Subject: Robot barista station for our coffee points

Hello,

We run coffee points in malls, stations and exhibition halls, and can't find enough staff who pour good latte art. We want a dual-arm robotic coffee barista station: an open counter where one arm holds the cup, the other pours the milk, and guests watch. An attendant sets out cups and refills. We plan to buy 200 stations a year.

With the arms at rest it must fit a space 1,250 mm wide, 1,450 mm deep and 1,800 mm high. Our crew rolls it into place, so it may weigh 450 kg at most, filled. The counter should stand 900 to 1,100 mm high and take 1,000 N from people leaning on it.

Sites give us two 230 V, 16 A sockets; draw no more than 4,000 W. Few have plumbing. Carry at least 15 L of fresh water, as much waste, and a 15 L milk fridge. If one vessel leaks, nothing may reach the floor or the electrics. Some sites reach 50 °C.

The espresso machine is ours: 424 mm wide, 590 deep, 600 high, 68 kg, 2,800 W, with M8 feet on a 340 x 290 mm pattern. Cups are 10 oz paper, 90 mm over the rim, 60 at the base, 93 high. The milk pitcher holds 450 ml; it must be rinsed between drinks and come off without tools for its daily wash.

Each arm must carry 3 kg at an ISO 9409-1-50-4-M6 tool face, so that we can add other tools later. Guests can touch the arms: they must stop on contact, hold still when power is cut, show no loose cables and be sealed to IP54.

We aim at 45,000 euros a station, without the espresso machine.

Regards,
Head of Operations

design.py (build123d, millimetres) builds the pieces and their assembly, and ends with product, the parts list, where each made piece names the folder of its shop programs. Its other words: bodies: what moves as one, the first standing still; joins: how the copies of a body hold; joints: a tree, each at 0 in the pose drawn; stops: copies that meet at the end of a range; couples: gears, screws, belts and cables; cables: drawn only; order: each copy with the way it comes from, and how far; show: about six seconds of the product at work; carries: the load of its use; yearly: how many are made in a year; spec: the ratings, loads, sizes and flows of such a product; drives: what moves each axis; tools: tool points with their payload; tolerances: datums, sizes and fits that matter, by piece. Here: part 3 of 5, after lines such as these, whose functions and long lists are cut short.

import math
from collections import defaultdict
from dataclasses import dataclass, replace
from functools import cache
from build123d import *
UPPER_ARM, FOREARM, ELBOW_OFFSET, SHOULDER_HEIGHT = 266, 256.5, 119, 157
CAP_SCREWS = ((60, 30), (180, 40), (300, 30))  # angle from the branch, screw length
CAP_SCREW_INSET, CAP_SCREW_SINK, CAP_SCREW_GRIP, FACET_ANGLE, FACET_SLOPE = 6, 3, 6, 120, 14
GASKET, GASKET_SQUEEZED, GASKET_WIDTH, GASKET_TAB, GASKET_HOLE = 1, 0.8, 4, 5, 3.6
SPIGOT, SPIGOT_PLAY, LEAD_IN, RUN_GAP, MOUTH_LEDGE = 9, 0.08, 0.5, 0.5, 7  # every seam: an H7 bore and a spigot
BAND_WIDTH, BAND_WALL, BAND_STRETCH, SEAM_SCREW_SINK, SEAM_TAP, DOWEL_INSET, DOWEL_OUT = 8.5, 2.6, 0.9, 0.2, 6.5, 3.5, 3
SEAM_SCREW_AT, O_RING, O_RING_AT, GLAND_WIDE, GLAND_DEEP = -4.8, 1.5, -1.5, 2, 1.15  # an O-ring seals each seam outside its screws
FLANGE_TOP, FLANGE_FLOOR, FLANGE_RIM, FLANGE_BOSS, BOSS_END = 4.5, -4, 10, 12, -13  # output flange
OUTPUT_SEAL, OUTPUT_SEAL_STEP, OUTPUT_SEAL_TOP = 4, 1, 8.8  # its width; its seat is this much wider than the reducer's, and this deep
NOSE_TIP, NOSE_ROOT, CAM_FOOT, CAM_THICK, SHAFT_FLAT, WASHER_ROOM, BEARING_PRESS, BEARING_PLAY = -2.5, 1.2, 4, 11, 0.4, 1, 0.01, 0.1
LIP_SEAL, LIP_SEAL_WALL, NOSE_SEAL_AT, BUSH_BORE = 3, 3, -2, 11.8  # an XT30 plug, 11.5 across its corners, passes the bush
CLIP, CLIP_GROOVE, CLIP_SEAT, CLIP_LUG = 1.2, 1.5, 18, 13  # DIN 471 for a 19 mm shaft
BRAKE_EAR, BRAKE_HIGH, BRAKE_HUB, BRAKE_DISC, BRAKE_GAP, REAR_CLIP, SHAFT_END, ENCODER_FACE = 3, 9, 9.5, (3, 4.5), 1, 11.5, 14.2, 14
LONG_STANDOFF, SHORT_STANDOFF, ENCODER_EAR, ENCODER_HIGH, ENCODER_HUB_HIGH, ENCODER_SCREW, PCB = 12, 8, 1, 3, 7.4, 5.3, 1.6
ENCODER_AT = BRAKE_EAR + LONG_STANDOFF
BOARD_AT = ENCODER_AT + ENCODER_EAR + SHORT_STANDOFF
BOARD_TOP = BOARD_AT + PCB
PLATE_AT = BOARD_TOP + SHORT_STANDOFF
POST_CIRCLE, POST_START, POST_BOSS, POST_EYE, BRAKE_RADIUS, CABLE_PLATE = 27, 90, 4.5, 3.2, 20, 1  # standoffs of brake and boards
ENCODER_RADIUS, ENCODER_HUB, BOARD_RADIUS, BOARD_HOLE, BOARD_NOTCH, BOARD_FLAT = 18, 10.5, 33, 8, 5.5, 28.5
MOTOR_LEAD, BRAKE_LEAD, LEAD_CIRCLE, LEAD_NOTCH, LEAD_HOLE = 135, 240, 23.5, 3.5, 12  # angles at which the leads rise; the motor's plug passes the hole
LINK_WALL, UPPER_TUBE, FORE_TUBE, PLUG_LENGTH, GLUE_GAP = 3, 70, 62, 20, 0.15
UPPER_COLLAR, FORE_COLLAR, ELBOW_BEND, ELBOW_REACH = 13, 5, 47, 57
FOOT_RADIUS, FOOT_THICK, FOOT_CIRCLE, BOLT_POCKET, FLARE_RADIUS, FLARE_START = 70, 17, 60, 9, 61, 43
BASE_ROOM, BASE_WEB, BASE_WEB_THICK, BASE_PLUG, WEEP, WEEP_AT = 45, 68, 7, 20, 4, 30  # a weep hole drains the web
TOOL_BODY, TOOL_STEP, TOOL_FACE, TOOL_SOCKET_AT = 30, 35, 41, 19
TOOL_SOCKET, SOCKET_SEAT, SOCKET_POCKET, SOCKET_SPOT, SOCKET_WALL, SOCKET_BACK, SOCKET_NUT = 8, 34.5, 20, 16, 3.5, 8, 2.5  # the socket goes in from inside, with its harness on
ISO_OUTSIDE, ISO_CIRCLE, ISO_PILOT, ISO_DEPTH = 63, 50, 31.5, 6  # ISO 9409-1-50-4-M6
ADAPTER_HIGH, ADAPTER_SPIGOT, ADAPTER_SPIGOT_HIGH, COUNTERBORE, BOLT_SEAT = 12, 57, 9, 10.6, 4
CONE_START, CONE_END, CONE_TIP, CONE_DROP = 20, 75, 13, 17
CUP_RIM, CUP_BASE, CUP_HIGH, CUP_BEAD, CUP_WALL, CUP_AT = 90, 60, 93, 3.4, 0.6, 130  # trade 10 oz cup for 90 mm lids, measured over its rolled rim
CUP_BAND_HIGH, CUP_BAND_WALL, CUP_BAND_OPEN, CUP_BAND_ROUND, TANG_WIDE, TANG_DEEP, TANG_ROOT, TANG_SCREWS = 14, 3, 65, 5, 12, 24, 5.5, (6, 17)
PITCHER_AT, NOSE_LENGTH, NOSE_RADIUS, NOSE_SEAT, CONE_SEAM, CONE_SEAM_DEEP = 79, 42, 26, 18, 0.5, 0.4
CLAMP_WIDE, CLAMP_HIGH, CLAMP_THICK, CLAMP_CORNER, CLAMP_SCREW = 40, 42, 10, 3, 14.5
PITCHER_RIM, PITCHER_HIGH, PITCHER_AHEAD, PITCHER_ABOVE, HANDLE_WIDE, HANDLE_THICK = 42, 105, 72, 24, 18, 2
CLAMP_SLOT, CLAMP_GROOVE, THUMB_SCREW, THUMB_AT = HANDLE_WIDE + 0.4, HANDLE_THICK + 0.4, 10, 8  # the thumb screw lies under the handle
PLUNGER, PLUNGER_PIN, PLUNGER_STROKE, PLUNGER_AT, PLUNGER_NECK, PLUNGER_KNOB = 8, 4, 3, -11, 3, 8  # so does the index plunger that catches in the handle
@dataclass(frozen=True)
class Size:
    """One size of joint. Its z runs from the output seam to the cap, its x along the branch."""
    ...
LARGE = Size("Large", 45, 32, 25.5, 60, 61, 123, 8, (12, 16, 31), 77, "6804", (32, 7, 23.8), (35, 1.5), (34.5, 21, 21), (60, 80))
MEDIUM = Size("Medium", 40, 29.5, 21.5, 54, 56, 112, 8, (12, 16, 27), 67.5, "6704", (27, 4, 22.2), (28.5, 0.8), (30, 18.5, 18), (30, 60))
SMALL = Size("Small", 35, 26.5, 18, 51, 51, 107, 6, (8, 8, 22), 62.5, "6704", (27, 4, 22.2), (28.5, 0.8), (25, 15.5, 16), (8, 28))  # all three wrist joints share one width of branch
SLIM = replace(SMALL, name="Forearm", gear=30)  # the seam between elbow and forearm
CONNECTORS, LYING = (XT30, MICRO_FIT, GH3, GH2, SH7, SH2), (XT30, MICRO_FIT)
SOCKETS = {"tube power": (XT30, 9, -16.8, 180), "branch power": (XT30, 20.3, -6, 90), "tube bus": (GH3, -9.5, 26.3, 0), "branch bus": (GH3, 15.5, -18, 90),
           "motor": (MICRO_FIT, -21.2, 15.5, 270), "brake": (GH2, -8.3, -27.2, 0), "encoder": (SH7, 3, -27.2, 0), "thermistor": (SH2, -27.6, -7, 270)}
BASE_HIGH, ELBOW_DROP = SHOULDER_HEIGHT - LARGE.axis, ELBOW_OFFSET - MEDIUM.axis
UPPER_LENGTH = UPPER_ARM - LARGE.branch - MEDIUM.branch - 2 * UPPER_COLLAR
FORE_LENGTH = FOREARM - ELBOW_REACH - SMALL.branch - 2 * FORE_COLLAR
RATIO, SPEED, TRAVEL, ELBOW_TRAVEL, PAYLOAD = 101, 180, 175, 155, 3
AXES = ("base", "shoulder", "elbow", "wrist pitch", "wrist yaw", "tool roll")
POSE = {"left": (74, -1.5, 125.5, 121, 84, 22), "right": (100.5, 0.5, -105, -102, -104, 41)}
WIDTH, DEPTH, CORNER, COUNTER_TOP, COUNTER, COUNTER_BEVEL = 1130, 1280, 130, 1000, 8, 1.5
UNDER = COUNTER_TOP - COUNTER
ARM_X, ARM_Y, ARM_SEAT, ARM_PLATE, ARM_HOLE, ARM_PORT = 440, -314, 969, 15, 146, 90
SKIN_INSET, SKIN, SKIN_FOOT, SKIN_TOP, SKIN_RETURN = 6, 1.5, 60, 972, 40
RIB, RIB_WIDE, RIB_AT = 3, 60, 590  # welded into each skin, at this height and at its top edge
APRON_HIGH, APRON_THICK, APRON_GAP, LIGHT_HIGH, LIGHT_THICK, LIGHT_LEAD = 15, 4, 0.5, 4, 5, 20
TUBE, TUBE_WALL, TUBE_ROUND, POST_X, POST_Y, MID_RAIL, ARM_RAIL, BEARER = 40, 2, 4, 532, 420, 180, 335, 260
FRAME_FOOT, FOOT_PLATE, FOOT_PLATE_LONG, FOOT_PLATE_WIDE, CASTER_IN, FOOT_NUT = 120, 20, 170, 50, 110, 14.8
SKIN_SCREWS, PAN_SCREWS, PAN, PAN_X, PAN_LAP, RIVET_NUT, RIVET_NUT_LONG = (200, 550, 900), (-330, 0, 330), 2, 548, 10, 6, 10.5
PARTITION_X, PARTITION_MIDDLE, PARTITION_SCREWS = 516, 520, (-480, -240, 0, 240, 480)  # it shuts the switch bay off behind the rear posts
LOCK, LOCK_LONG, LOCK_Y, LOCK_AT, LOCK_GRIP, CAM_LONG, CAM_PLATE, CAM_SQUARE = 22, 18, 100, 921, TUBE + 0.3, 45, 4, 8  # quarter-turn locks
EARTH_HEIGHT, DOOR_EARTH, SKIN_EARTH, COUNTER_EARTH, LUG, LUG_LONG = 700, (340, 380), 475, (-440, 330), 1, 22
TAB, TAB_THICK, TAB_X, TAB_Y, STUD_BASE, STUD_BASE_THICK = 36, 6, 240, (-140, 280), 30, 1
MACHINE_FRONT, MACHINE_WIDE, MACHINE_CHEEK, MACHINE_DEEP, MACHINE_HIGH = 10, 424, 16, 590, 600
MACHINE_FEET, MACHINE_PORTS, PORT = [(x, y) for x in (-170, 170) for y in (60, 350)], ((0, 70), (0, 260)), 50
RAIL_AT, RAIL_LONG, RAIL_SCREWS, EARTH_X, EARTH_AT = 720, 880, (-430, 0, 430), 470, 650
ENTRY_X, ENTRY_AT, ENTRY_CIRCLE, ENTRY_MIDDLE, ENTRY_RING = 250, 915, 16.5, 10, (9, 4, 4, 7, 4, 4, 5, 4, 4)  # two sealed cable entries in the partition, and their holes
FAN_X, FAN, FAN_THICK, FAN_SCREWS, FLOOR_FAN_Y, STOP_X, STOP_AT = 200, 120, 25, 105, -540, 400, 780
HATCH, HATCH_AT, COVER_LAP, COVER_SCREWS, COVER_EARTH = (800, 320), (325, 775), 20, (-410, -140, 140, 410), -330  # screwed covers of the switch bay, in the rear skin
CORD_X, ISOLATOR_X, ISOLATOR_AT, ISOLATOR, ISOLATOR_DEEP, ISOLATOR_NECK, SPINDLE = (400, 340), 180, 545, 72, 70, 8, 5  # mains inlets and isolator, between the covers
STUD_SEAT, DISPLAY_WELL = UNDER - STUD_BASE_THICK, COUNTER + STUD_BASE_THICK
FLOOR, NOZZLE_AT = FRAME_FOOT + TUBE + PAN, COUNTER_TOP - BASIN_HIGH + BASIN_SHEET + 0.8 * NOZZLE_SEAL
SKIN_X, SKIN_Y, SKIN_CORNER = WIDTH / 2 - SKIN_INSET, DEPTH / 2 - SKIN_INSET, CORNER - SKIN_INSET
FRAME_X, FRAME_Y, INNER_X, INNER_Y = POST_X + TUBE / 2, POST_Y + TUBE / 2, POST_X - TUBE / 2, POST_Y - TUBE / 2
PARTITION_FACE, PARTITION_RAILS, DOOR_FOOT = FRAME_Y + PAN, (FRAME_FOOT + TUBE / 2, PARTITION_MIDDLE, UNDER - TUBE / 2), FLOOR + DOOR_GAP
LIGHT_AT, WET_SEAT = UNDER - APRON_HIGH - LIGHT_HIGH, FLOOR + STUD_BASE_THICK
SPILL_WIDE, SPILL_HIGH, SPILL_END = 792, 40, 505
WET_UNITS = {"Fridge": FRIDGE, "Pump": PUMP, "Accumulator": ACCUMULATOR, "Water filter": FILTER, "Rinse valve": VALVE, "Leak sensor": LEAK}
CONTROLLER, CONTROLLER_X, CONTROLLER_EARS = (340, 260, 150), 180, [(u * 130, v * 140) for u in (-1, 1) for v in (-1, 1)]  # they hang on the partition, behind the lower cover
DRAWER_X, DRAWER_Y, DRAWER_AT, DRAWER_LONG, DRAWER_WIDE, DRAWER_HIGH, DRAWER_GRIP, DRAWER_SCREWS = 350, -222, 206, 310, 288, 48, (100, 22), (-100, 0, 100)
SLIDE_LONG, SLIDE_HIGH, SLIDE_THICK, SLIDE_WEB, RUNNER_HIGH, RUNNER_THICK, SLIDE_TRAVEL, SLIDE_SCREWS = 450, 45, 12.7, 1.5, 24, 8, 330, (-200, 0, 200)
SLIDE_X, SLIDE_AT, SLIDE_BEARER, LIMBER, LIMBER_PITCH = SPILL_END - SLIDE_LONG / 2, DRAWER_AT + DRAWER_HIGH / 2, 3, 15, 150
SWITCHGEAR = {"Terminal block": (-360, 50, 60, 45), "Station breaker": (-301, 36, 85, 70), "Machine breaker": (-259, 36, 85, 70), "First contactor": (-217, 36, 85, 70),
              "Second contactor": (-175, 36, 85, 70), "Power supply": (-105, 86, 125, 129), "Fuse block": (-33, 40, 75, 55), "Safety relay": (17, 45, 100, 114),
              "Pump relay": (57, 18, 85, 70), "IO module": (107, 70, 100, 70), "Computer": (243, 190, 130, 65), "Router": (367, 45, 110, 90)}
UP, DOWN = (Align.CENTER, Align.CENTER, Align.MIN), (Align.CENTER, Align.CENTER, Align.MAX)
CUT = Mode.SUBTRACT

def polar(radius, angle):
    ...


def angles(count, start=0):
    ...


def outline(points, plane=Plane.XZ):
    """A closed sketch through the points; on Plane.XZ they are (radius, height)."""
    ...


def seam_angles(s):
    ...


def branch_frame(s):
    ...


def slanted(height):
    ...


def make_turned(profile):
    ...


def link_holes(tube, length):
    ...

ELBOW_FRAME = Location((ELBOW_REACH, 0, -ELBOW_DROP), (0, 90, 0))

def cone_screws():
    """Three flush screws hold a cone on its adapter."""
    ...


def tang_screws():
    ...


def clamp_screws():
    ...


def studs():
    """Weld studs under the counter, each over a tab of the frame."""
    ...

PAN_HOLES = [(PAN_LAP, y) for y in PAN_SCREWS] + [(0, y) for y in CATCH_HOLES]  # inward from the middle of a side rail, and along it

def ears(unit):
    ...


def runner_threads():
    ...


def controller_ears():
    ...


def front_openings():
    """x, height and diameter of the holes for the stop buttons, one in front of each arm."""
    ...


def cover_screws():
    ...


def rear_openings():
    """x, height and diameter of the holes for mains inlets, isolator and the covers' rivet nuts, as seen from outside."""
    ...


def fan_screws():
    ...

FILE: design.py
def make_rail_unit(name):
    """Two sprung hooks snap behind the lips of the rail."""
    _, width, high, deep = SWITCHGEAR[name]
    with BuildPart() as unit:
        with Locations((0, 0, 7.5)):
            Box(width, high, deep - 10, align=UP)
            Box(width, 45, deep, align=UP)
        for u in (-1, 1):
            extrude(outline([(u * y, z) for y, z in ((17.5, 7.5), (17.5, 6.5), (16.9, 6.5), (17.7, 4), (18.7, 4), (18.7, 7.5))], Plane.YZ), amount=width / 2 - 4, both=True)
    return unit.part


def make_isolator():
    """Behind the skin, whose face is z = 0; its front plate screws onto its neck."""
    with BuildPart() as isolator:
        with Locations((0, 0, -SKIN)):
            Box(ISOLATOR, ISOLATOR, ISOLATOR_DEEP, align=DOWN)
            Cylinder(11, SKIN + ISOLATOR_NECK, align=UP)
        Cylinder(4.05, 2 * ISOLATOR_NECK, mode=CUT)
    return isolator.part


def make_isolator_spindle():
    with BuildPart() as spindle:
        Cylinder(4, 2 * ISOLATOR_NECK)
        Box(SPINDLE, SPINDLE, ISOLATOR_NECK + 12, align=UP)
    return spindle.part


def make_isolator_plate():
    with BuildPart() as plate:
        with BuildSketch():
            RectangleRounded(ISOLATOR - 6, ISOLATOR - 6, 5)
            Circle(11, mode=CUT)
        extrude(amount=ISOLATOR_NECK)
    return plate.part


def make_isolator_handle():
    """It is pressed onto the spindle's square."""
    with BuildPart() as handle:
        Cylinder(27, 4, align=UP)
        Box(12, 52, 16, align=UP)
        Box(SPINDLE - 0.04, SPINDLE - 0.04, 11.5, align=UP, mode=CUT)
    return handle.part


def make_fan():
    with BuildPart() as fan:
        with BuildSketch():
            RectangleRounded(FAN, FAN, 6)
            Circle(57, mode=CUT)
            Circle(22)
            with PolarLocations(0, 2, 45, 180):
                Rectangle(118, 6)
            with GridLocations(FAN_SCREWS, FAN_SCREWS, 2, 2):
                Circle(2, mode=CUT)
        extrude(amount=FAN_THICK)
    return fan.part


# ---------------------------------------------------------------- espresso machine: y from its front, z from the counter
MACHINE_INNER = MACHINE_WIDE / 2 - MACHINE_CHEEK
RECESS, DRIP_HIGH, HEAD_UNDER, HOPPER_FRONT, HOPPER_BACK, SHELF, MACHINE_FOOT = 155, 32, 355, 232, 535, 528, 8
FASCIA_FOOT, FASCIA_TOP, SCREEN, SCREEN_AT, DIAL_AT, PANE_GAP = (0, 376), (43, 516), (168, 100), 65, (137, 42), 1.2
OUTLET_Y, WAND_AT, LIGHT_X, HEAD_FRONT, DRAWER_SEAM, LID_THICK, PLINTH = 78, (134, 72), 105, 26, 133, 8, 4
FASCIA = Plane((0, *FASCIA_FOOT), x_dir=(1, 0, 0), z_dir=(0, FASCIA_FOOT[1] - FASCIA_TOP[1], FASCIA_TOP[0] - FASCIA_FOOT[0]))
LIDS = ((-105, 176), (48, 120), (153, 80))  # middle and width
CHEEK = ((6, MACHINE_FOOT), (0, 24), (10, 40), (RECESS - 25, 40), (RECESS - 12, 58), (RECESS - 12, 305), (90, 350), (0, 361), (-6, 373), (40, 519), (150, 586),
         (255, MACHINE_HIGH), (330, 560), (MACHINE_DEEP, 485), (MACHINE_DEEP, MACHINE_FOOT))  # outline of a side panel
CHIN = ((MACHINE_INNER, (-6, 374), (-2, 361), 359), (82, (-12, 362), (-4, 352), HEAD_UNDER), (66, (-6, 371), (8, 370), 370))  # x; crease, lip and back of each section


def make_machine_body():
    foot = MACHINE_FOOT
    with BuildPart() as body:
        extrude(outline([(4, foot), (4, DRIP_HIGH - 2), (RECESS, DRIP_HIGH - 2), (RECESS, HEAD_UNDER), (HEAD_FRONT, HEAD_UNDER), (HEAD_FRONT, FASCIA_FOOT[1]), FASCIA_FOOT, FASCIA_TOP,
                         (HOPPER_FRONT, SHELF), (HOPPER_BACK, SHELF), (MACHINE_DEEP, 480), (MACHINE_DEEP, foot)], Plane.YZ), amount=MACHINE_INNER, both=True)
        for x in (MACHINE_INNER, -MACHINE_WIDE / 2):
            extrude(outline(CHEEK, Plane.YZ.offset(x)), amount=MACHINE_CHEEK, dir=(1, 0, 0))
        sides = body.faces().sort_by(Axis.X)
        chamfer(sides[0].edges() + sides[-1].edges(), 4)
        with Locations(*[(x, y - MACHINE_FRONT) for x, y in MACHINE_FEET]):
            Cylinder(18, foot, align=UP)
            Cylinder(4, 16, align=UP, mode=CUT)
        with Locations((0, RECESS, DRAWER_SEAM)):
            Box(2 * LIGHT_X - 6, 3, 2, mode=CUT)
        with Locations(*[(side * (MACHINE_INNER - PANE_GAP / 2), 4, foot) for side in (-1, 1)]):  # the drip tray's seams
            Box(PANE_GAP, 6, DRIP_HIGH, align=UP, mode=CUT)
        with Locations((0, 4, foot)):
            Box(2 * MACHINE_INNER, 12, PLINTH, align=UP, mode=CUT)
    return body.part


def make_hoppers():
    with BuildPart() as hoppers:
        with Locations((0, HOPPER_FRONT, SHELF)):
            Box(2 * MACHINE_INNER - 2, HOPPER_BACK - HOPPER_FRONT, MACHINE_HIGH - SHELF - LID_THICK, align=(Align.CENTER, Align.MIN, Align.MIN))
    return hoppers.part


def make_hopper_lids():
    deep = HOPPER_BACK - HOPPER_FRONT
    with BuildPart() as lids:
        Box(2 * MACHINE_INNER - 2, deep, 2, align=UP)
        for x, width in LIDS:
            with BuildSketch(Plane.XY.offset(2)):
                with Locations((x, 0)):
                    RectangleRounded(width, deep - 4, 6)
            extrude(amount=LID_THICK - 2, taper=15)
            with BuildSketch(Plane.XY.offset(LID_THICK)):
                with Locations((x, 50)):
                    RectangleRounded(0.64 * width, 100, 12)
            extrude(amount=-5, taper=50, mode=CUT)
            with Locations((x, 50, 3)):
                Box(0.46 * width, 14, 5, align=UP)
        with Locations((-66, 56 - deep / 2, LID_THICK)):
            Box(92, 112, 5, align=DOWN, mode=CUT)
        with BuildSketch(Plane.XY.offset(3)):
            with Locations((-60, 45 - deep / 2)):
                Trapezoid(56, 80, 84)
        extrude(amount=5)
    return lids.part


def make_fascia():
    with BuildPart() as fascia:
        with BuildSketch():
            with Locations((0, SCREEN_AT)):
                Rectangle(2 * MACHINE_INNER - 4, 126)
            with Locations((0, SCREEN_AT)):
                RectangleRounded(SCREEN[0] + 2 * PANE_GAP, SCREEN[1] + 2 * PANE_GAP, 3 + PANE_GAP, mode=CUT)
        extrude(amount=3)
    return fascia.part


def make_touchscreen():
    with BuildPart() as screen:
        with BuildSketch():
            with Locations((0, SCREEN_AT)):
                RectangleRounded(*SCREEN, 3)
        extrude(amount=3)
    return screen.part


def make_chin():
    """The faceted chrome bar under the fascia, notched above the coffee outlet."""
    top = FASCIA_FOOT[1]
    with BuildPart() as chin:
        for x, crease, lip, back in [(-x, *rest) for x, *rest in CHIN] + list(CHIN[::-1]):
            with BuildSketch(Plane.YZ.offset(x)):
                with BuildLine():
                    Polyline((HEAD_FRONT, top), (-5, top), crease, lip, (HEAD_FRONT, back), close=True)
                make_face()
        loft(ruled=True)
    return chin.part


def make_coffee_outlet():
    """Hangs from the head: telescopic column, dish and two spouts, with a hole between them."""
    with BuildPart() as outlet:
        revolve(outline([(0, 0), (24, 0), (24, -34), (22.5, -35), (22.5, -86), (46, -90), (55, -99), (53, -109), (36, -122), (20, -126), (20, -138), (0, -138)]), Axis.Z)
        extrude(outline([(-24, -126), (24, -126), (29, -154), (20, -158), (10, -145), (-10, -145), (-20, -158), (-29, -154)]), amount=9, both=True)
        with Locations(Plane((0, -20, -133), z_dir=(0, -1, 0))):
            Hole(4.5, 14)
    return outlet.part


def make_wand():
    return make_turned([(0, 0), (11, 0), (11, -22), (7, -25), (7, -28), (9, -32), (9, -56), (6, -62), (6, -92), (8, -94), (8, -112), (5, -116), (0, -116)])


def make_block(length, width, high):
    with BuildPart() as block:
        Box(length, width, high, align=UP)
    return block.part


def make_drip_grid():
    with BuildPart() as grid:
        with BuildSketch():
            Rectangle(2 * MACHINE_INNER - 2, RECESS - 12)
            with Locations((0, RECESS / 2 - 14)):
                with GridLocations(110, 1, 3, 1):
                    SlotOverall(96, 2, mode=CUT)
            with GridLocations(1, 8, 1, 15):
                SlotOverall(120, 1.5, mode=CUT)
        extrude(amount=2)
    return grid.part


# ---------------------------------------------------------------- where each copy stands, what holds it and when it goes in
places, bodies = defaultdict(list), defaultdict(list, frame=[])
joins, joints, couples, drives, stops, tools, cables, order = [], [], [], [], [], [], [], []
WORLD, lugs = Location(), {}


def place(piece, at, body="frame"):
    places[piece].append(at if isinstance(at, Location) else Location(at))
    bodies[body].append(f"{piece}-{len(places[piece])}")
    return bodies[body][-1]


def point(frame, at=(0, 0, 0)):
    return [round(v, 4) for v in (frame * Location(tuple(at))).position]


def way(frame, toward=(0, 0, 1)):
    return [round(v, 6) for v in (frame * Location(tuple(toward))).position - frame.position]


def facing(at, toward):
    return Location(Plane(at, z_dir=toward))


def put(copies, frame=WORLD, toward=(0, 0, 1), travel=60):
    return {"put": [copies] if isinstance(copies, str) else copies, "from": way(frame, toward), "travel": travel}


def group(name, first, *steps):
    return {"group": name, "steps": [{"put": [first]}, *steps]}


def screwed(piece, frames, body="frame", travel=35):
    """Places a screw at each frame; those that point the same way go in together."""
    by_way = defaultdict(list)
    for frame in frames:
        by_way[tuple(round(v, 4) + 0.0 for v in way(frame))].append((place(piece, frame, body), frame))
    return [put([name for name, _ in some], some[0][1], travel=travel) for some in by_way.values()]


def from_the_sides(piece, frames, travel):
    """Fasteners inside the cabinet: each comes in through the door opening on its side."""
    names = [(place(piece, frame), frame.position.X > 0) for frame in frames]
    back = [round(travel * v, 4) for v in way(frames[0])]
    return [{"put": [name for name, right in names if right == (u > 0)], "path": [back, [u * WIDTH / 2, 0, 0]]} for u in (-1, 1)]


def joined(how, host, *copies):
    joins.extend([copy, host, how] for copy in copies)


def run(corners, radius):
    """Points and directions of a cable through (body, point) corners, each rounded to the radius."""
    spots = [Vector(*p) for _, p in corners]
    ways = [(b - a).normalized() for a, b in zip(spots, spots[1:])]
    through = [(corners[0][0], spots[0], ways[0])]
    for (body, _), spot, before, after in zip(corners[1:], spots[1:], ways, ways[1:]):
        back = radius * math.tan(math.radians(before.get_angle(after)) / 2)
        if back < 0.5:
            through.append((body, spot, after))
            continue
        if (spot - before * back - through[-1][1]).dot(before) > 0.5:
            through.append((body, spot - before * back, before))
        through.append((body, spot + after * back, after))
    if (spots[-1] - through[-1][1]).dot(ways[-1]) > 0.5:
        through.append((corners[-1][0], spots[-1], ways[-1]))
    return [[body, [round(v, 2) for v in p], [round(v, 4) for v in d]] for body, p, d in through]


def cable(d, finish, corners):
    cables.append({"d": d, "finish": finish, "through": run(corners, 3.1 * d)})


def fixed_cable(d, finish, *points):
    cable(d, finish, [("frame", p) for p in points])


def riveted(host, frames):
    """Sets an M4 rivet nut flush in the host at each frame."""
    steps = screwed("Rivet nut", frames, travel=20)
    joined("crimp", host, *[nut for step in steps for nut in step["put"]])
    return steps


def panel_screws(frames, grip):
    return screwed("Panel screw", [frame * Pos(0, 0, grip) for frame in frames])


def earthed(name, host, at, out, along, body="frame", piece="Weld stud"):
    """An earth stud on the host's face, with its lug pointing along."""
    frame = lugs[name] = Location(Plane(at, x_dir=along, z_dir=out))
    stud, lug = place(piece, frame * Rot(180, 0, 0), body), place("Earth lug", frame * Pos(0, 0, STUD_BASE_THICK), body)
    joined("weld", host, stud)
    return [put(copy, frame, travel=25) for copy in (stud, lug, place("Flange nut", frame * Pos(0, 0, STUD_BASE_THICK + LUG), body))]


def dowelled(s, frame, body, host):
    dowel = place("Clocking dowel", frame * Pos(s.gear - DOWEL_INSET, 0, -SPIGOT - DOWEL_OUT), body)
    joined("press", host, dowel)
    return put(dowel, frame, (0, 0, -1), 12)


def sealed(s, frame, body):
    return {"put": [place(f"{s.name} seam O-ring", frame * Pos(0, 0, O_RING_AT), body)], "in_place": "opened"}


def seam(s, frame, body, mouth):
    """Radial screws through a mouth into the spigot in it, and the band over them."""
    heads = [frame * Rot(0, 0, a) * Pos(s.band_seat - SEAM_SCREW_SINK, 0, SEAM_SCREW_AT) * Rot(0, 90, 0) for a in seam_angles(s)]
    steps, band = screwed("Seam screw, thread lock", heads, body, 30), place(f"{s.name} seam band", frame, body)
    joined("press", mouth, band)  # it grips by being stretched
    return [*steps, {"put": [band], "in_place": "opened"}]


@dataclass
class Joint:
    size: Size
    at: Location  # of the housing
    out: Location  # of the output flange
    body: str
    out_body: str
    housing: str = ""
    steps: list = None
    closing: list = None


def socket_frame(j, name):
    """At the socket's mouth, with z out of it."""
    c, x, y, bearing = SOCKETS[name]
    on_board = j.at * Pos(x, y, j.size.bulkhead + BOARD_TOP) * Rot(0, 0, bearing)
    return on_board * (Location(Plane((c.length, 0, c.thick / 2), x_dir=(0, 1, 0), z_dir=(1, 0, 0))) if c in LYING else Pos(0, 0, c.length))


def from_plug(j, name, pole, d, loop):
    """A wire from a pole of the plug up to its loop under the cap."""
    c, frame = SOCKETS[name][0], socket_frame(j, name)
    spots = [point(frame, (pole * c.pitch, 0, c.grip + out)) for out in (0, 3.15 * d)[:1 + (c in LYING)]]
    x, y, _ = point(j.at.inverse(), spots[-1])
    return [(j.body, p) for p in (*spots, point(j.at, (x, y, j.size.bulkhead + loop)))]


def wire_joint(j):
    """The joint's own leads rise through the notches in the board's rim and loop over to their plugs."""
    def lead(angle, side, *steps):
        return [(j.body, point(j.at * Rot(0, 0, angle), (r, side, j.size.bulkhead + z))) for r, z in steps]

    rim, stator = BOARD_RADIUS - 1, j.size.stator_top - j.size.bulkhead
    for pole in (-1, 0, 1):
        rising = lead(MOTOR_LEAD, -1.5 * pole, (rim, LEAD_LOOP), (rim, BOARD_AT - 5), (LEAD_CIRCLE, 4), (LEAD_CIRCLE, stator))
        cable(LEAD, "black rubber", from_plug(j, "motor", pole, LEAD, LEAD_LOOP) + rising)
    cable(SENSOR_LEAD, "green rubber", from_plug(j, "thermistor", 0, SENSOR_LEAD, LEAD_LOOP)
          + lead(MOTOR_LEAD, 0, (rim - LEAD, LEAD_LOOP), (rim - LEAD, BOARD_AT - 4), (LEAD_CIRCLE - LEAD, 5), (LEAD_CIRCLE - LEAD, stator)))
    cable(LEAD, "blue rubber", from_plug(j, "brake", 0, LEAD, LEAD_LOOP) + lead(BRAKE_LEAD, -1.4, (rim, LEAD_LOOP), (rim, BOARD_AT - 5), (LEAD_CIRCLE, 9), (LEAD_CIRCLE, 6)))
    height = ENCODER_AT + ENCODER_HIGH / 2
    cable(WIRE, "white rubber", from_plug(j, "encoder", 0, WIRE, WIRE_LOOP) + lead(BRAKE_LEAD, 1, (rim, WIRE_LOOP), (rim, height), (ENCODER_RADIUS, height)))

def build_joint(name, j, angle, travel, housing_moves):
    """One joint module: reducer and motor go in from the output end; rear bearing, brake, encoders and board from the cap end."""
    s, rotor_body, rear, down = j.size, f"{name} rotor", j.at * Pos(0, 0, j.size.bulkhead), (0, 0, -1)
    fixed = lambda piece, at=j.at: place(f"{s.name} {piece}", at, j.body)
    fast = lambda piece, at=j.at: place(f"{s.name} {piece}", at, rotor_body)
    slow = lambda piece, at=j.out: place(f"{s.name} {piece}", at, j.out_body)
    posts = lambda z: [rear * Pos(*polar(POST_CIRCLE, a), z) for a in angles(3, POST_START)]
    facing_down = lambda frame, z: frame * Pos(0, 0, z) * Rot(180, 0, 0)

    j.housing, stator, shaft, rotor = fixed("housing"), fixed("motor stator"), fast("motor shaft"), fast("motor rotor")
    floating, locating = ([place(f"{kind} {s.series} inner ring", j.at * Pos(0, 0, z), rotor_body), place(f"{kind} {s.series} outer ring", j.at * Pos(0, 0, z), j.body)]
                          for kind, z in (("Bearing", s.front_bearing), ("Flanged bearing", s.rear_bearing)))
    washer = place(f"Wave washer {s.series}", j.at * Pos(0, 0, s.shoulder), j.body)
    adapter, seal = fixed("adapter plate"), place("Shaft seal", j.at * Pos(0, 0, s.gear_top), j.body)
    cam, flexspline, spline = fast("wave generator"), fixed("flexspline"), slow("circular spline")
    reducer = [cam, flexspline, spline, fixed("crossed roller outer ring"), slow("crossed roller inner ring")]
    flange, tube, output_seal = slow("output flange"), slow("cable tube"), fixed("output seal", facing_down(j.at, OUTPUT_SEAL_TOP))
    bush, nose_seal = place("Cable bush", j.out, j.out_body), place("Nose seal", facing_down(j.out, NOSE_SEAL_AT + LIP_SEAL), j.out_body)
    brake, motor_ring = [fixed("brake magnet", rear), fast("brake disc", rear)], place("Motor encoder ring", rear, rotor_body)
    clips = [place("Circlip", j.at * Pos(0, 0, z), rotor_body) for z in (CAM_FOOT - CLIP, s.bulkhead + REAR_CLIP)]
    encoder = [place("Encoder body", rear * Pos(0, 0, ENCODER_AT), j.body), place("Encoder hub", rear * Pos(0, 0, ENCODER_AT), j.out_body)]
    board, plate, grommet = (place(piece, rear * Pos(0, 0, z), j.body) for piece, z in (("Drive board", BOARD_AT), ("Cable plate", PLATE_AT), ("Plate grommet", PLATE_AT)))
    sockets, plugs = ({port: place(f"{c.name} {half}", socket_frame(j, port), j.body) for port, (c, *_) in SOCKETS.items()} for half in ("socket", "plug"))
    joined("glue", j.housing, stator)
    joined("glue", shaft, rotor)
    joined("glue", shaft, cam, brake[1], motor_ring)  # medium-strength retaining compound: at 5 N/mm2 the first two bear 31 and 27 N m, against 1.2
    joined("press", shaft, floating[0], locating[0])
    joined("snap", shaft, *clips)
    joined("press", adapter, seal)
    joined("press", j.housing, adapter, output_seal)
    joined("press", flange, nose_seal, tube)
    joined("glue", tube, bush)
    joined("solder", board, *sockets.values())
    for port, plug in plugs.items():
        joined("press", sockets[port], plug)

    def plugged(*ports, splay=0):
        return [{"put": [plugs[port]], "path": [way(socket_frame(j, port), (0, 0, c.nose + 0.5)), way(j.at, (splay * x, splay * y, 45))]}
                for port, (c, x, y, _) in SOCKETS.items() if port in ports]

    # for service the encoder's set screw frees the cable tube, which leaves with the output flange; the bonded hubs take a puller
    j.steps = [
        group(f"{name} shaft", shaft, put(rotor, j.at, down, 80), put(floating, j.at, down, 55)),
        group(f"{name} adapter", adapter, put(seal, j.at, down, 10), put(washer, j.at, travel=12)),
        group(f"{name} output", flange, put(nose_seal, j.out, travel=12), put(tube, j.out, travel=20), put(bush, j.out, down, 15), dowelled(s, j.out, j.out_body, flange),
              sealed(s, j.out, j.out_body)),
        group(f"{name} board", board, put(list(sockets.values()), j.at, travel=10)),
        group(name, j.housing, put(stator, j.at, down, 80), put(f"@{name} shaft", j.at, down, 100), put(f"@{name} adapter", j.at, down, 55), put(reducer, j.at, down, 45),
              *screwed("Reducer screw, thread lock", [j.at * Pos(*spot, s.ring_foot) * Rot(180, 0, 0) for spot in s.fixed_bolts], j.body, 50),
              {"put": clips[:1], "in_place": "opened"}, put(locating, j.at), put(output_seal, j.at, down, 15), put(f"@{name} output", j.out, down, 125),
              *screwed("Output screw, thread lock", [j.out * Pos(*spot, FLANGE_FLOOR) * Rot(180, 0, 0) for spot in s.output_bolts], j.out_body),
              put(brake, j.at), *screwed("Long standoff", posts(BRAKE_EAR), j.body, 50), put(motor_ring, j.at), {"put": clips[1:], "in_place": "opened"},
              put(encoder, j.at), *screwed("Short standoff", posts(ENCODER_AT + ENCODER_EAR), j.body),
              *screwed("Encoder set screw", [rear * Pos(-ENCODER_HUB, 0, ENCODER_AT + ENCODER_SCREW) * Rot(0, -90, 0)], j.out_body, 8),
              put(f"@{name} board", j.at), *screwed("Short standoff", posts(BOARD_TOP), j.body), *plugged("motor", "thermistor", "brake", "encoder"),
              put(plate, j.at), {"put": [grommet], "in_place": "opened"}, *screwed("Cable plate screw, thread lock", posts(PLATE_AT + CABLE_PLATE), j.body))]
    # on the arm, one harness is drawn through the cable tube and the other through the branch; then the cap goes on
    j.closing = [*plugged("tube power", "branch power", "tube bus", "branch bus", splay=0.25),
                 put(fixed("cap gasket", j.at * Location(slanted(s.rim - GASKET_SQUEEZED))), j.at, travel=45), put(fixed("cap"), j.at, travel=45),
                 *[step for a, n in CAP_SCREWS for step in screwed(f"Cap screw {n} mm, nylon patch", [j.at * Pos(*polar(s.cap_circle, a), s.top - CAP_SCREW_SINK)], j.body, 45)]]

    on, moves = (j.out_body, j.body) if housing_moves else (j.body, j.out_body)
    # the range is the joint's own; within it the controller keeps the arm off the counter, the machine, itself and the other arm
    joints.append({"name": name, "type": "hinge", "on": on, "moves": moves, "at": point(j.at), "axis": way(j.at), "range": [-travel - angle, travel - angle]})
    joints.append({"name": rotor_body, "type": "hinge", "on": j.body, "moves": rotor_body, "at": point(j.at), "axis": way(j.at)})
    couples.append({"follows": rotor_body, "drive": name, "ratio": -RATIO if housing_moves else RATIO, "between": [cam, flexspline if housing_moves else spline], "unit": True})
    drives.append({"joint": name, "by": [stator, rotor], "rated": s.torque[0], "peak": s.torque[1], "speed": SPEED, "brake": True})
    wire_joint(j)


# colour, socket, pole and lane of the harness's wires: 48 V, 0 V, and the bus lead with the CAN pair and the brakes' supply
WIRES = (("red rubber", "power", 0.5, (0, -2.2)), ("black rubber", "power", -0.5, (0, 2.2)), ("yellow rubber", "bus", 0, (2.2, 0)))
WIRE, LEAD, SENSOR_LEAD, WIRE_LOOP, LEAD_LOOP = 1.8, 1.4, 1, PLATE_AT + 6, PLATE_AT + 4


def through_tube(j, port, pole, lane):
    """From the plug over the cable plate and down the cable tube, where the wire twists."""
    top = [(j.body, point(j.at, (*lane, j.size.bulkhead + z))) for z in (WIRE_LOOP, BOARD_AT)]
    return [*from_plug(j, f"tube {port}", pole, WIRE, WIRE_LOOP), *top, (j.out_body, point(j.out, (*lane, FLANGE_FLOOR)))]


def through_branch(j, port, pole, lane, flip=1):
    """From the plug past the board's flat edge and into the branch."""
    s, x, y = j.size, j.size.gear - 4, -5 * pole if port == "power" else -6
    down = [(x, y, s.bulkhead + WIRE_LOOP), (x, y, s.bulkhead + BOARD_AT), (x + 1, flip * lane[1], s.axis - lane[0]), (s.branch - SPIGOT - 2, flip * lane[1], s.axis - lane[0])]
    return [*from_plug(j, f"branch {port}", pole, WIRE, WIRE_LOOP), *[(j.body, point(j.at, p)) for p in down]]


def build_link(name, body, tube_name, d, length, first, second):
    """A tube bonded onto two collars, which two cross dowels clock; each collar is (piece, size, frame, height)."""
    collars, frame = [place(piece, frame, body) for piece, _, frame, _ in (first, second)], first[2] * Pos(0, 0, first[3])
    tube, mouths = place(tube_name, frame, body), [frame * facing(h.at, h.along) for h in link_holes(d, length)]
    pins = [place("Clocking dowel", mouth * Pos(0, 0, 0.1), body) for mouth in mouths]
    joined("glue", tube, *collars)
    for collar, pin in zip(collars, pins):
        joined("press", collar, pin)
    spigots = [step for collar, (_, s, frame, _) in zip(collars, (first, second)) for step in (dowelled(s, frame, body, collar), sealed(s, frame, body))]
    return group(name, tube, put(collars[0], first[2], (0, 0, -1), 30), put(collars[1], second[2], (0, 0, -1), 30), put(pins, mouths[0], (0, 0, -1), 12), *spigots)


def build_arm(side, x):
    q, down = POSE[side], (0, 0, -1)
    shoulder, upper, fore, wrist, hand, tool = (f"{side} {link}" for link in ("shoulder link", "upper arm", "forearm", "wrist link", "hand link", "tool"))
    foot, large, medium, small = Location((x, ARM_Y, ARM_SEAT)), branch_frame(LARGE), branch_frame(MEDIUM), branch_frame(SMALL)
    turned = lambda frame, angle: frame * Rot(0, 0, angle)
    out = foot * Pos(0, 0, BASE_HIGH)
    j1 = Joint(LARGE, turned(out, q[0]), out, shoulder, "frame")
    j2 = Joint(LARGE, turned(j1.at * large, 180 + q[1]), j1.at * large, upper, shoulder)
    at = turned(j2.at * Pos(UPPER_ARM, 0, LARGE.axis - MEDIUM.axis), 180)
    j3 = Joint(MEDIUM, at, turned(at, 180 + q[2]), upper, fore)
    at = j3.out * Pos(FOREARM, 0, -ELBOW_DROP) * Rot(0, 180, 0) * Pos(0, 0, -SMALL.axis)
    j4 = Joint(SMALL, at, turned(at, q[3]), fore, wrist)
    j5 = Joint(SMALL, j4.out * small.inverse(), turned(j4.out * small.inverse(), q[4]), wrist, hand)
    j6 = Joint(SMALL, j5.out * small.inverse(), turned(j5.out * small.inverse(), q[5]), hand, tool)
    names = [f"{side} {axis}" for axis in AXES]
    for k, (name, j) in enumerate(zip(names, (j1, j2, j3, j4, j5, j6))):
        build_joint(name, j, q[k] - 90 * (k == 0), ELBOW_TRAVEL if j is j3 else TRAVEL, j in (j1, j2))

    base, plug, trim = place("Base", foot), place("Base plug", foot * Pos(0, 0, BASE_WEB)), place("Trim ring", (x, ARM_Y, COUNTER_TOP))
    dowels = [place("Dowel", foot * Pos(*polar(FOOT_CIRCLE, a), -9)) for a in (0, 180)]
    joined("press", f"Arm plate-{1 + (x > 0)}", *dowels)
    joined("glue", "Counter-1", trim)  # bedded in silicone, which also closes the gap round the base
    elbow, flange, bend = place("Elbow", j3.out, fore), place("Tool flange", j6.out, tool), j3.out * ELBOW_FRAME
    socket_at = j6.out * Pos(-SOCKET_SEAT, 0, -TOOL_SOCKET_AT) * Rot(0, -90, 0)
    from_inside = {"put": [place("Tool socket", socket_at, tool)], "path": [way(socket_at, (0, 0, -20)), way(j6.out, (0, 0, 40))]}
    order.extend([
        put(dowels), group(f"{side} foot", base, put(plug, toward=down, travel=90)), put(f"@{side} foot"),
        *screwed("Foot bolt, thread lock", [foot * Pos(*polar(FOOT_CIRCLE, a), FOOT_THICK) for a in angles(4, 45)], travel=110), put(trim, travel=90),
        *j1.steps, put(f"@{names[0]}", j1.out, travel=30), *seam(LARGE, j1.out, "frame", base), *j1.closing,
        *j2.steps, put(f"@{names[1]}", j2.out, travel=30), *seam(LARGE, j2.out, shoulder, j1.housing), *j2.closing,
        build_link(upper, upper, "Upper arm tube", UPPER_TUBE, UPPER_LENGTH, ("Shoulder collar", LARGE, j2.at * large, UPPER_COLLAR), ("Elbow collar", MEDIUM, j3.at * medium, UPPER_COLLAR)),
        put(f"@{upper}", j2.at * large, travel=30), *seam(LARGE, j2.at * large, upper, j2.housing),
        *j3.steps, put(f"@{names[2]}", j3.at * medium, down, 30), *seam(MEDIUM, j3.at * medium, upper, j3.housing), *j3.closing,
        build_link(fore, fore, "Forearm tube", FORE_TUBE, FORE_LENGTH, ("Forearm collar", SLIM, bend, FORE_COLLAR), ("Wrist collar", SMALL, j4.at * small, FORE_COLLAR)),
        group(f"{side} bend", elbow, put(f"@{fore}", bend, travel=30), *seam(SLIM, bend, fore, elbow)),
        put(f"@{side} bend", j3.out, down, 30), *seam(MEDIUM, j3.out, fore, elbow),
        *j4.steps, put(f"@{names[3]}", j4.at * small, down, 30), *seam(SMALL, j4.at * small, fore, j4.housing), *j4.closing,
        *j5.steps, put(f"@{names[4]}", j4.out, down, 30), *seam(SMALL, j4.out, wrist, j5.housing), *j5.closing,
        *j6.steps, put(f"@{names[5]}", j5.out, down, 30), *seam(SMALL, j5.out, hand, j6.housing),
        group(f"{side} flange", flange, from_inside, *screwed("Tool socket nut", [socket_at * Pos(0, 0, SOCKET_WALL)], tool)),
        put(f"@{side} flange", j6.out, down, 30), *seam(SMALL, j6.out, tool, flange), *j6.closing])

    # each run is a ready harness, tied to the cable plate; the ties are left out
    for finish, port, pole, lane in WIRES:
        tube, branch = lambda j: through_tube(j, port, pole, lane), lambda j, flip=1: through_branch(j, port, pole, lane, flip)
        corner = (fore, point(j3.out, (lane[0], lane[1], lane[0] - ELBOW_DROP)))
        for corners in ([*tube(j1), ("frame", point(foot, (*lane, BASE_WEB + 12)))], branch(j1) + tube(j2)[::-1], branch(j2) + branch(j3, -1)[::-1],
                        [*tube(j3), corner, *branch(j4)[::-1]], tube(j4) + branch(j5)[::-1], tube(j5) + branch(j6)[::-1]):
            cable(WIRE, finish, corners)
        if pole <= 0:  # the motors' 48 V ends at the last board; the tool socket has only the fused bus lead and 0 V
            cable(WIRE, finish, [*tube(j6), (tool, point(j6.out, (*lane, -TOOL_SOCKET_AT))), (tool, point(socket_at, (0, lane[1], -SOCKET_BACK)))])
    return j6.out * Pos(0, 0, -TOOL_FACE) * Rot(180, 0, 0), flange, tool


def build_tool(face, flange, body, cone_name):
    """Adapter on the ISO flange, and the cone on the adapter."""
    pin, adapter, seat = place("Tool pin", face * Pos(ISO_CIRCLE / 2, 0, -6), body), place("Tool adapter", face, body), face * Pos(0, 0, ADAPTER_HIGH)
    joined("press", flange, pin)
    tools.append({"on": flange, "at": point(face), "payload_kg": PAYLOAD})
    order.extend([put(pin, face, travel=15), put(adapter, face, travel=20),
                  *screwed("Tool bolt, thread lock", [face * Pos(*polar(ISO_CIRCLE / 2, a), BOLT_SEAT) for a in angles(4, 45)], body)])
    heads = [seat * facing(at, [-v for v in along]) * Pos(0, 0, -SEAM_SCREW_SINK) for at, along in cone_screws()]
    return seat, place(cone_name, seat, body), screwed("Seam screw, thread lock", heads, body, 30)


def build_cup_tool(face, flange, body):
    seat, cone, screws = build_tool(face, flange, body, "Cup cone")
    rim = seat * Location(Plane((CUP_BAND_HIGH / 2 - CONE_DROP, 0, CUP_AT), x_dir=(0, 0, 1), z_dir=(1, 0, 0)))
    band, cup = place("Cup band", rim, body), place("Paper cup", rim, body)
    joined("rests", band, cup)  # the arm slides the band round a standing cup's narrow foot and lifts; it lowers the band to let go
    order.extend([group("cup holder", cone, put(band, seat, travel=35), *screwed("Tang screw, thread lock", [seat * facing(at, (-1, 0, 0)) for at in tang_screws()], body)),
                  put("@cup holder", seat, travel=20), *screws, put(cup, rim, travel=100)])


def build_pitcher_tool(face, flange, body):
    seat, cone, screws = build_tool(face, flange, body, "Pitcher cone")
    pitcher = place("Pitcher", seat * Location(Plane((PITCHER_ABOVE, -PITCHER_AHEAD, PITCHER_AT), x_dir=(0, 0, 1), z_dir=(1, 0, 0))), body)
    flat = seat * Location(Plane((0, 0, PITCHER_AT), x_dir=(1, 0, 0), z_dir=(0, -1, 0)))
    front = flat * Pos(PLUNGER_AT, 0, CLAMP_THICK)
    plunger, pin = place("Plunger body, thread lock", front, body), place("Plunger pin", front, "pitcher catch")
    joints.append({"name": "pitcher catch", "type": "slide", "on": body, "moves": "pitcher catch", "at": point(front), "axis": way(front), "range": [0, PLUNGER_STROKE], "holds_by": [pin, plunger]})
    stops.append({"joint": "pitcher catch", "at": 0, "between": [pin, plunger]})
    # for the daily wash the pitcher lifts out, with the thumb screw slack and the plunger's knob pulled
    order.extend([group("pitcher clamp", place("Pitcher clamp", flat, body), put([plunger, pin], front, travel=20), *screwed("Thumb screw", [flat * Pos(THUMB_AT, 0, HANDLE_THICK + THUMB_SCREW)], body),
                        {"put": [pitcher], "path": [way(flat, (0, 0, -PLUNGER_STROKE)), way(flat, (130, 0, 0))]}),
                  put(cone, seat, travel=20), *screws, {"put": ["@pitcher clamp"], "path": [way(flat), way(flat, (130, 0, 0))]},
                  *screwed("Clamp screw, thread lock", [seat * facing(at, (0, 1, 0)) for at in clamp_screws()], body)])


def build_frame():
    """The weldment: two side frames, the rails between them, and the plates."""
    low, high = FRAME_FOOT + TUBE / 2, UNDER - TUBE / 2
    along_x = lambda y, z: Location(Plane((-INNER_X, y, z), x_dir=(0, 1, 0), z_dir=(1, 0, 0)))
    along_y = lambda x, z, side: Location(Plane((x, -side * INNER_Y, z), x_dir=(-side, 0, 0), z_dir=(0, side, 0)))
    posts = {(u, v): place("Post", Location((u * POST_X, v * POST_Y, FRAME_FOOT), (0, 0, 90 + 90 * v))) for u in (-1, 1) for v in (-1, 1)}
    rails = {(u, z): place(name, along_y(u * POST_X, z, u)) for u in (-1, 1) for name, z in (("Bottom side rail", low), ("Top side rail", high))}
    ends = {(-1, z): place("Cross rail", along_x(-POST_Y, z)) for z in (low, high)} | {(1, z): place("Partition rail", along_x(POST_Y, z)) for z in PARTITION_RAILS}
    middle = {low: place("Cross rail", along_x(0, low)), high: place("Cross rail", along_x(MID_RAIL, high))}
    bearers = [place("Cross rail", along_x(v * BEARER, low)) for v in (-1, 1)]
    arm_rails = {u: place("Arm rail", along_y(u * ARM_RAIL, high, 1)) for u in (-1, 1)}
    order.append({"put": [posts[-1, -1]]})
    order.extend([put([rails[-1, low], rails[-1, high]], toward=(0, 1, 0)), put(posts[-1, 1], toward=(0, 1, 0)), put([*ends.values(), *middle.values(), *bearers], toward=(1, 0, 0)),
                  put([posts[1, -1], posts[1, 1]], toward=(1, 0, 0)), put([rails[1, low], rails[1, high]], toward=(1, 0, 0)), put(list(arm_rails.values()))])
    for (u, v), post in posts.items():
        plate = place("Foot plate", Location((u * POST_X, v * POST_Y, FRAME_FOOT - FOOT_PLATE), (0, 0, 90 + 90 * u)))
        joined("weld", post, rails[u, low], rails[u, high], *[rail for (side, _), rail in ends.items() if side == v], plate)
        joined("weld", ends[v, low], plate)
        order.extend([put(plate, toward=(0, 0, -1)), *earthed(("post", u, v), post, (u * INNER_X, v * POST_Y, EARTH_HEIGHT), (-u, 0, 0), (0, 0, -1))])
    for u, rail in arm_rails.items():
        plate = place("Arm plate", Location((u * ARM_X, ARM_Y, ARM_SEAT - ARM_PLATE), (0, 0, 90 - 90 * u)))
        joined("weld", rail, ends[-1, high], middle[high], plate)
        joined("weld", rails[u, high], middle[high], plate)
        joined("weld", rails[u, low], middle[low], *bearers)
        order.append(put(plate))
    for x, y in studs():
        tab = place("Counter tab", (x, y, STUD_SEAT - TAB_THICK))
        joined("weld", rails[1 if x > 0 else -1, high] if y in TAB_Y else ends[1 if y > 0 else -1, high], tab)
        order.append(put(tab))
    return posts, {u: rails[u, low] for u in (-1, 1)}, {u: rails[u, high] for u in (-1, 1)}


DOORS = {(u, v): f"{'left' if u < 0 else 'right'} {'front' if v < 0 else 'rear'} door" for u in (-1, 1) for v in (-1, 1)}
DRAWERS = {-1: "water drawer", 1: "waste drawer"}


def build_drawer(u, bearers):
    """It runs out through the open door on two slides, whose detents keep it in."""
    name, steps, runners, screws = DRAWERS[u], [], [], []
    for v, bearer in bearers.items():
        at = Location(Plane((u * SLIDE_X, DRAWER_Y + v * (DRAWER_WIDE / 2 + SLIDE_THICK), SLIDE_AT), x_dir=(u, 0, 0), z_dir=(0, -v, 0)))
        rail, runner, spots = place("Slide rail", at), place("Slide runner", at, name), [at * Pos(x, 0, 0) for x in SLIDE_SCREWS]
        steps += [*riveted(bearer, spots), put([rail, runner], at, travel=20), *panel_screws(spots, SLIDE_WEB)]
        screws += screwed("Drawer screw", [at * Pos(*hole.at[:2], SLIDE_THICK + PAN) for hole in runner_threads()], name)
        runners.append([runner, rail])
    joints.append({"name": name, "type": "slide", "on": "frame", "moves": name, "at": [u * DRAWER_X, DRAWER_Y, SLIDE_AT], "axis": [u, 0, 0], "range": [0, SLIDE_TRAVEL],
                   "after": {DOORS[u, -1]: 90}, "holds_by": runners[0]})
    return [*steps, put(place("Drawer", (u * DRAWER_X, DRAWER_Y, DRAWER_AT), name), travel=80), *screws]


def build_spill_tray(bottom_rails):
    """It lies under every tank, hose and fitting, and under both ports of the counter; fridge, pump and rinse valve stand clear of its water."""
    tray, spots = place("Spill tray", (0, 0, FLOOR - PAN)), [ear for unit in WET_UNITS.values() for ear in ears(unit)]
    ends = [place("Spill tray end", Location(Plane((u * SPILL_END, 0, FLOOR), x_dir=(0, u, 0), z_dir=(u, 0, 0)))) for u in (-1, 1)]
    bearers = {v: place("Slide bearer", Location(Plane((0, DRAWER_Y + v * (DRAWER_WIDE / 2 + SLIDE_THICK), FLOOR), x_dir=(-v, 0, 0), z_dir=(0, v, 0)))) for v in (-1, 1)}
    welded = [place("Spill tray stud", facing((*spot, FLOOR), (0, 0, -1))) for spot in spots]
    on_rail, laps = lambda u, holes: [Location((u * (POST_X - x), y, FLOOR - PAN)) for x, y in holes], [(PAN_LAP, y) for y in PAN_SCREWS]
    joined("weld", tray, *ends, *bearers.values(), *welded)
    order.extend([*riveted(bottom_rails[-1], on_rail(-1, PAN_HOLES)), *riveted(bottom_rails[1], on_rail(1, PAN_HOLES)),
                  group("spill tray", tray, put(ends), put(welded), put(list(bearers.values())), *build_drawer(-1, bearers), *build_drawer(1, bearers),
                        put([place(name, (*unit[:2], WET_SEAT)) for name, unit in WET_UNITS.items()], travel=110),
                        *screwed("Spill tray nut", [Location((*spot, WET_SEAT + 2)) for spot in spots])),
                  put("@spill tray", toward=(1, 0, 0), travel=WIDTH), *from_the_sides("Panel screw", [lap * Pos(0, 0, PAN) for u in (-1, 1) for lap in on_rail(u, laps)], 35)])


def on_partition(x, z, off=0):
    """On the partition's face in the switch bay, with z out of it."""
    return Location(Plane((x, PARTITION_FACE + off, z), x_dir=(-1, 0, 0), z_dir=(0, 1, 0)))


def build_switch_panel():
    """The switchgear and the arm controllers hang on the back of the partition, where no door leads."""
    back, partition, rail = (0, 1, 0), place("Partition", on_partition(0, 0, -PAN)), place("DIN rail", on_partition(0, RAIL_AT))
    units = [place(name, on_partition(sizes[0], RAIL_AT)) for name, sizes in SWITCHGEAR.items()]
    entries = [place("Cable entry", on_partition(u * ENTRY_X, ENTRY_AT)) for u in (-1, 1)]
    behind_rail, behind_ears = [on_partition(x, RAIL_AT) for x in RAIL_SCREWS], [on_partition(*ear) for ear in controller_ears()]
    on_rails = [[on_partition(x, z, -PAN) for x in PARTITION_SCREWS] for z in PARTITION_RAILS]
    joined("snap", rail, *units)
    joined("snap", partition, *entries)
    order.extend([group("switch panel", partition, *[step for u in (-1, 1) for step in earthed(("partition", u), partition, (u * EARTH_X, PARTITION_FACE, EARTH_AT), back, (0, 0, -1))],
                        *riveted(partition, behind_rail + behind_ears), put(rail, toward=back), *panel_screws(behind_rail, 1),
                        {"put": entries, "in_place": "opened"}, put(units, toward=back)),
                  *[step for n, spots in enumerate(on_rails, 1) for step in riveted(f"Partition rail-{n}", spots)],
                  put("@switch panel", toward=back), *panel_screws([spot for spots in on_rails for spot in spots], PAN),
                  put([place("Arm controller", on_partition(u * CONTROLLER_X, HATCH_AT[0])) for u in (-1, 1)], toward=back), *panel_screws(behind_ears, 2)])


def fans_on(sheet):
    """Two fans behind a sheet whose inner face is the frame's z = 0; they blow out through it."""
    fans = [place("Fan", sheet * Pos(u * FAN_X, 0, -FAN_THICK)) for u in (-1, 1)]
    return [put(fans, sheet, (0, 0, -1), 30), *screwed("Fan screw", [sheet * Pos(*spot, PAN) for spot in fan_screws()])]


def on_skin(frame, x, z, off=0):
    """On the outside of a skin's flat middle, with z out of it."""
    return frame * Location(Plane((x, off - SKIN_Y, z), x_dir=(1, 0, 0), z_dir=(0, -1, 0)))


def build_skin(name, frame, piece, nut, openings, fittings):
    """A skin with its floor and ribs, a piece and its nut in each opening, and the steps that fittings gives for it."""
    down, skin, floor = (0, 0, -1), place(name, frame), place("Skin floor", frame * Pos(0, 0, FRAME_FOOT))
    spots = [(u * POST_X, z) for u in (-1, 1) for z in SKIN_SCREWS]
    nuts = [place("Clinch nut", frame * facing((x, -FRAME_Y - SKIN, z), (0, -1, 0))) for x, z in spots]
    ribs = [place("Skin rib", frame * Pos(0, 0, z)) for z in (RIB_AT, SKIN_TOP - RIB)]
    joined("weld", skin, floor, *ribs)
    joined("press", skin, *nuts)
    order.extend([group(name.lower(), skin, put(floor, toward=down, travel=80), put(ribs, travel=SKIN_TOP - RIB_AT + 10), put(nuts, frame, (0, -1, 0), 10),
                        *earthed(name, skin, point(frame, (SKIN - SKIN_X, -SKIN_EARTH, EARTH_HEIGHT)), way(frame, (1, 0, 0)), down), *fittings(skin),
                        put([place(piece, on_skin(frame, *spot)) for spot in openings], frame, (0, -1, 0)),
                        put([place(nut, on_skin(frame, *spot, SKIN)) for spot in openings], frame, (0, 1, 0), 55)),
                  put(f"@{name.lower()}", frame, (0, -1, 0), 220),
                  *from_the_sides("Skin screw", [frame * facing((x, TUBE_WALL - FRAME_Y, z), (0, 1, 0)) for x, z in spots], 55)])


REAR = Location((0, 0, 0), (0, 0, 180))


def rear_fittings(skin):
    """The isolator stands at on; a quarter turn of its handle parts both cords."""
    name, at = "main isolator", on_skin(REAR, ISOLATOR_X, ISOLATOR_AT)
    switch, spindle, handle = place("Main isolator", at), place("Isolator spindle", at, name), place("Isolator handle", at * Pos(0, 0, ISOLATOR_NECK + 0.5), name)
    joined("press", spindle, handle)
    joints.append({"name": name, "type": "hinge", "on": "frame", "moves": name, "at": point(at), "axis": way(at), "range": [0, 90], "holds_by": [spindle, switch]})
    return [*riveted(skin, [on_skin(REAR, x, z) for x, z, d in rear_openings() if d == RIVET_NUT]),
            put([switch, spindle], at, (0, 0, -1), 30), put(place("Isolator plate", at), at, travel=30), put(handle, at, travel=20)]


def build_cabinet(posts, bottom_rails):
    down = (0, 0, -1)
    for u, v in posts:
        foot, nut = place("Levelling foot", (u * POST_X, v * POST_Y, 0)), place("Foot lock nut", (u * POST_X, v * POST_Y, FRAME_FOOT - FOOT_PLATE - FOOT_NUT))
        order.extend([group(foot.lower(), foot, put(nut)), put(f"@{foot.lower()}", toward=down)])
    order.append(put([place("Caster", Location((u * (POST_X - CASTER_IN), v * POST_Y, FRAME_FOOT - FOOT_PLATE), (0, 0, 90 + 90 * u))) for u, v in posts], toward=down))
    lead = lambda u, side: facing((u * POST_X + side * TUBE / 2, -u * LIGHT_LEAD, LIGHT_AT + LIGHT_HIGH / 2), (side, 0, 0))
    order.append({"put": [place("Rail grommet", lead(u, side)) for u in (-1, 1) for side in (-1, 1)], "in_place": "opened"})
    build_spill_tray(bottom_rails)
    build_switch_panel()
    build_skin("Front skin", WORLD, "Stop button", "Button nut", [(x, z) for x, z, _ in front_openings()], lambda _: fans_on(Location((0, FLOOR_FAN_Y, FRAME_FOOT + PAN), (180, 0, 0))))
    build_skin("Rear skin", REAR, "Mains inlet", "Inlet nut", [(x, ISOLATOR_AT) for x in CORD_X], rear_fittings)
    for name, z in zip(("lower cover", "upper cover"), HATCH_AT):
        at = on_skin(REAR, 0, z)
        cover = place("Rear cover", at)
        earth = earthed(name, cover, point(at, (COVER_EARTH, 0, 0)), (0, -1, 0), (0, 0, math.copysign(1, EARTH_AT - z)))
        order.extend([group(name, cover, *earth, *(fans_on(at) if z > RIB_AT else ())), put(f"@{name}", at), *panel_screws([at * Pos(*spot, 0) for spot in cover_screws()], PAN)])


def build_lock(door, u, v):
    """Stands unlocked; a quarter turn swings the cam up behind the top rail."""
    name, at = f"{door} lock", Location(Plane((u * FRAME_X, v * LOCK_Y, LOCK_AT), x_dir=(0, -v, 0), z_dir=(u, 0, 0)))
    housing, barrel, cam = place("Lock housing", at, door), place("Lock barrel", at, name), place("Lock cam", at * Pos(0, 0, -LOCK_GRIP), name)
    inside = [place("Lock ring nut", at * Pos(0, 0, -SKIN) * Rot(180, 0, 0), door), cam, place("Flange nut", at * Pos(0, 0, -LOCK_GRIP - CAM_PLATE) * Rot(180, 0, 0), name)]
    joints.append({"name": name, "type": "hinge", "on": door, "moves": name, "at": point(at), "axis": [-v, 0, 0], "range": [0, 90], "holds_by": [barrel, housing]})
    return [put([housing, barrel], at, travel=70), *[put(copy, at, (0, 0, -1), 70) for copy in inside]]
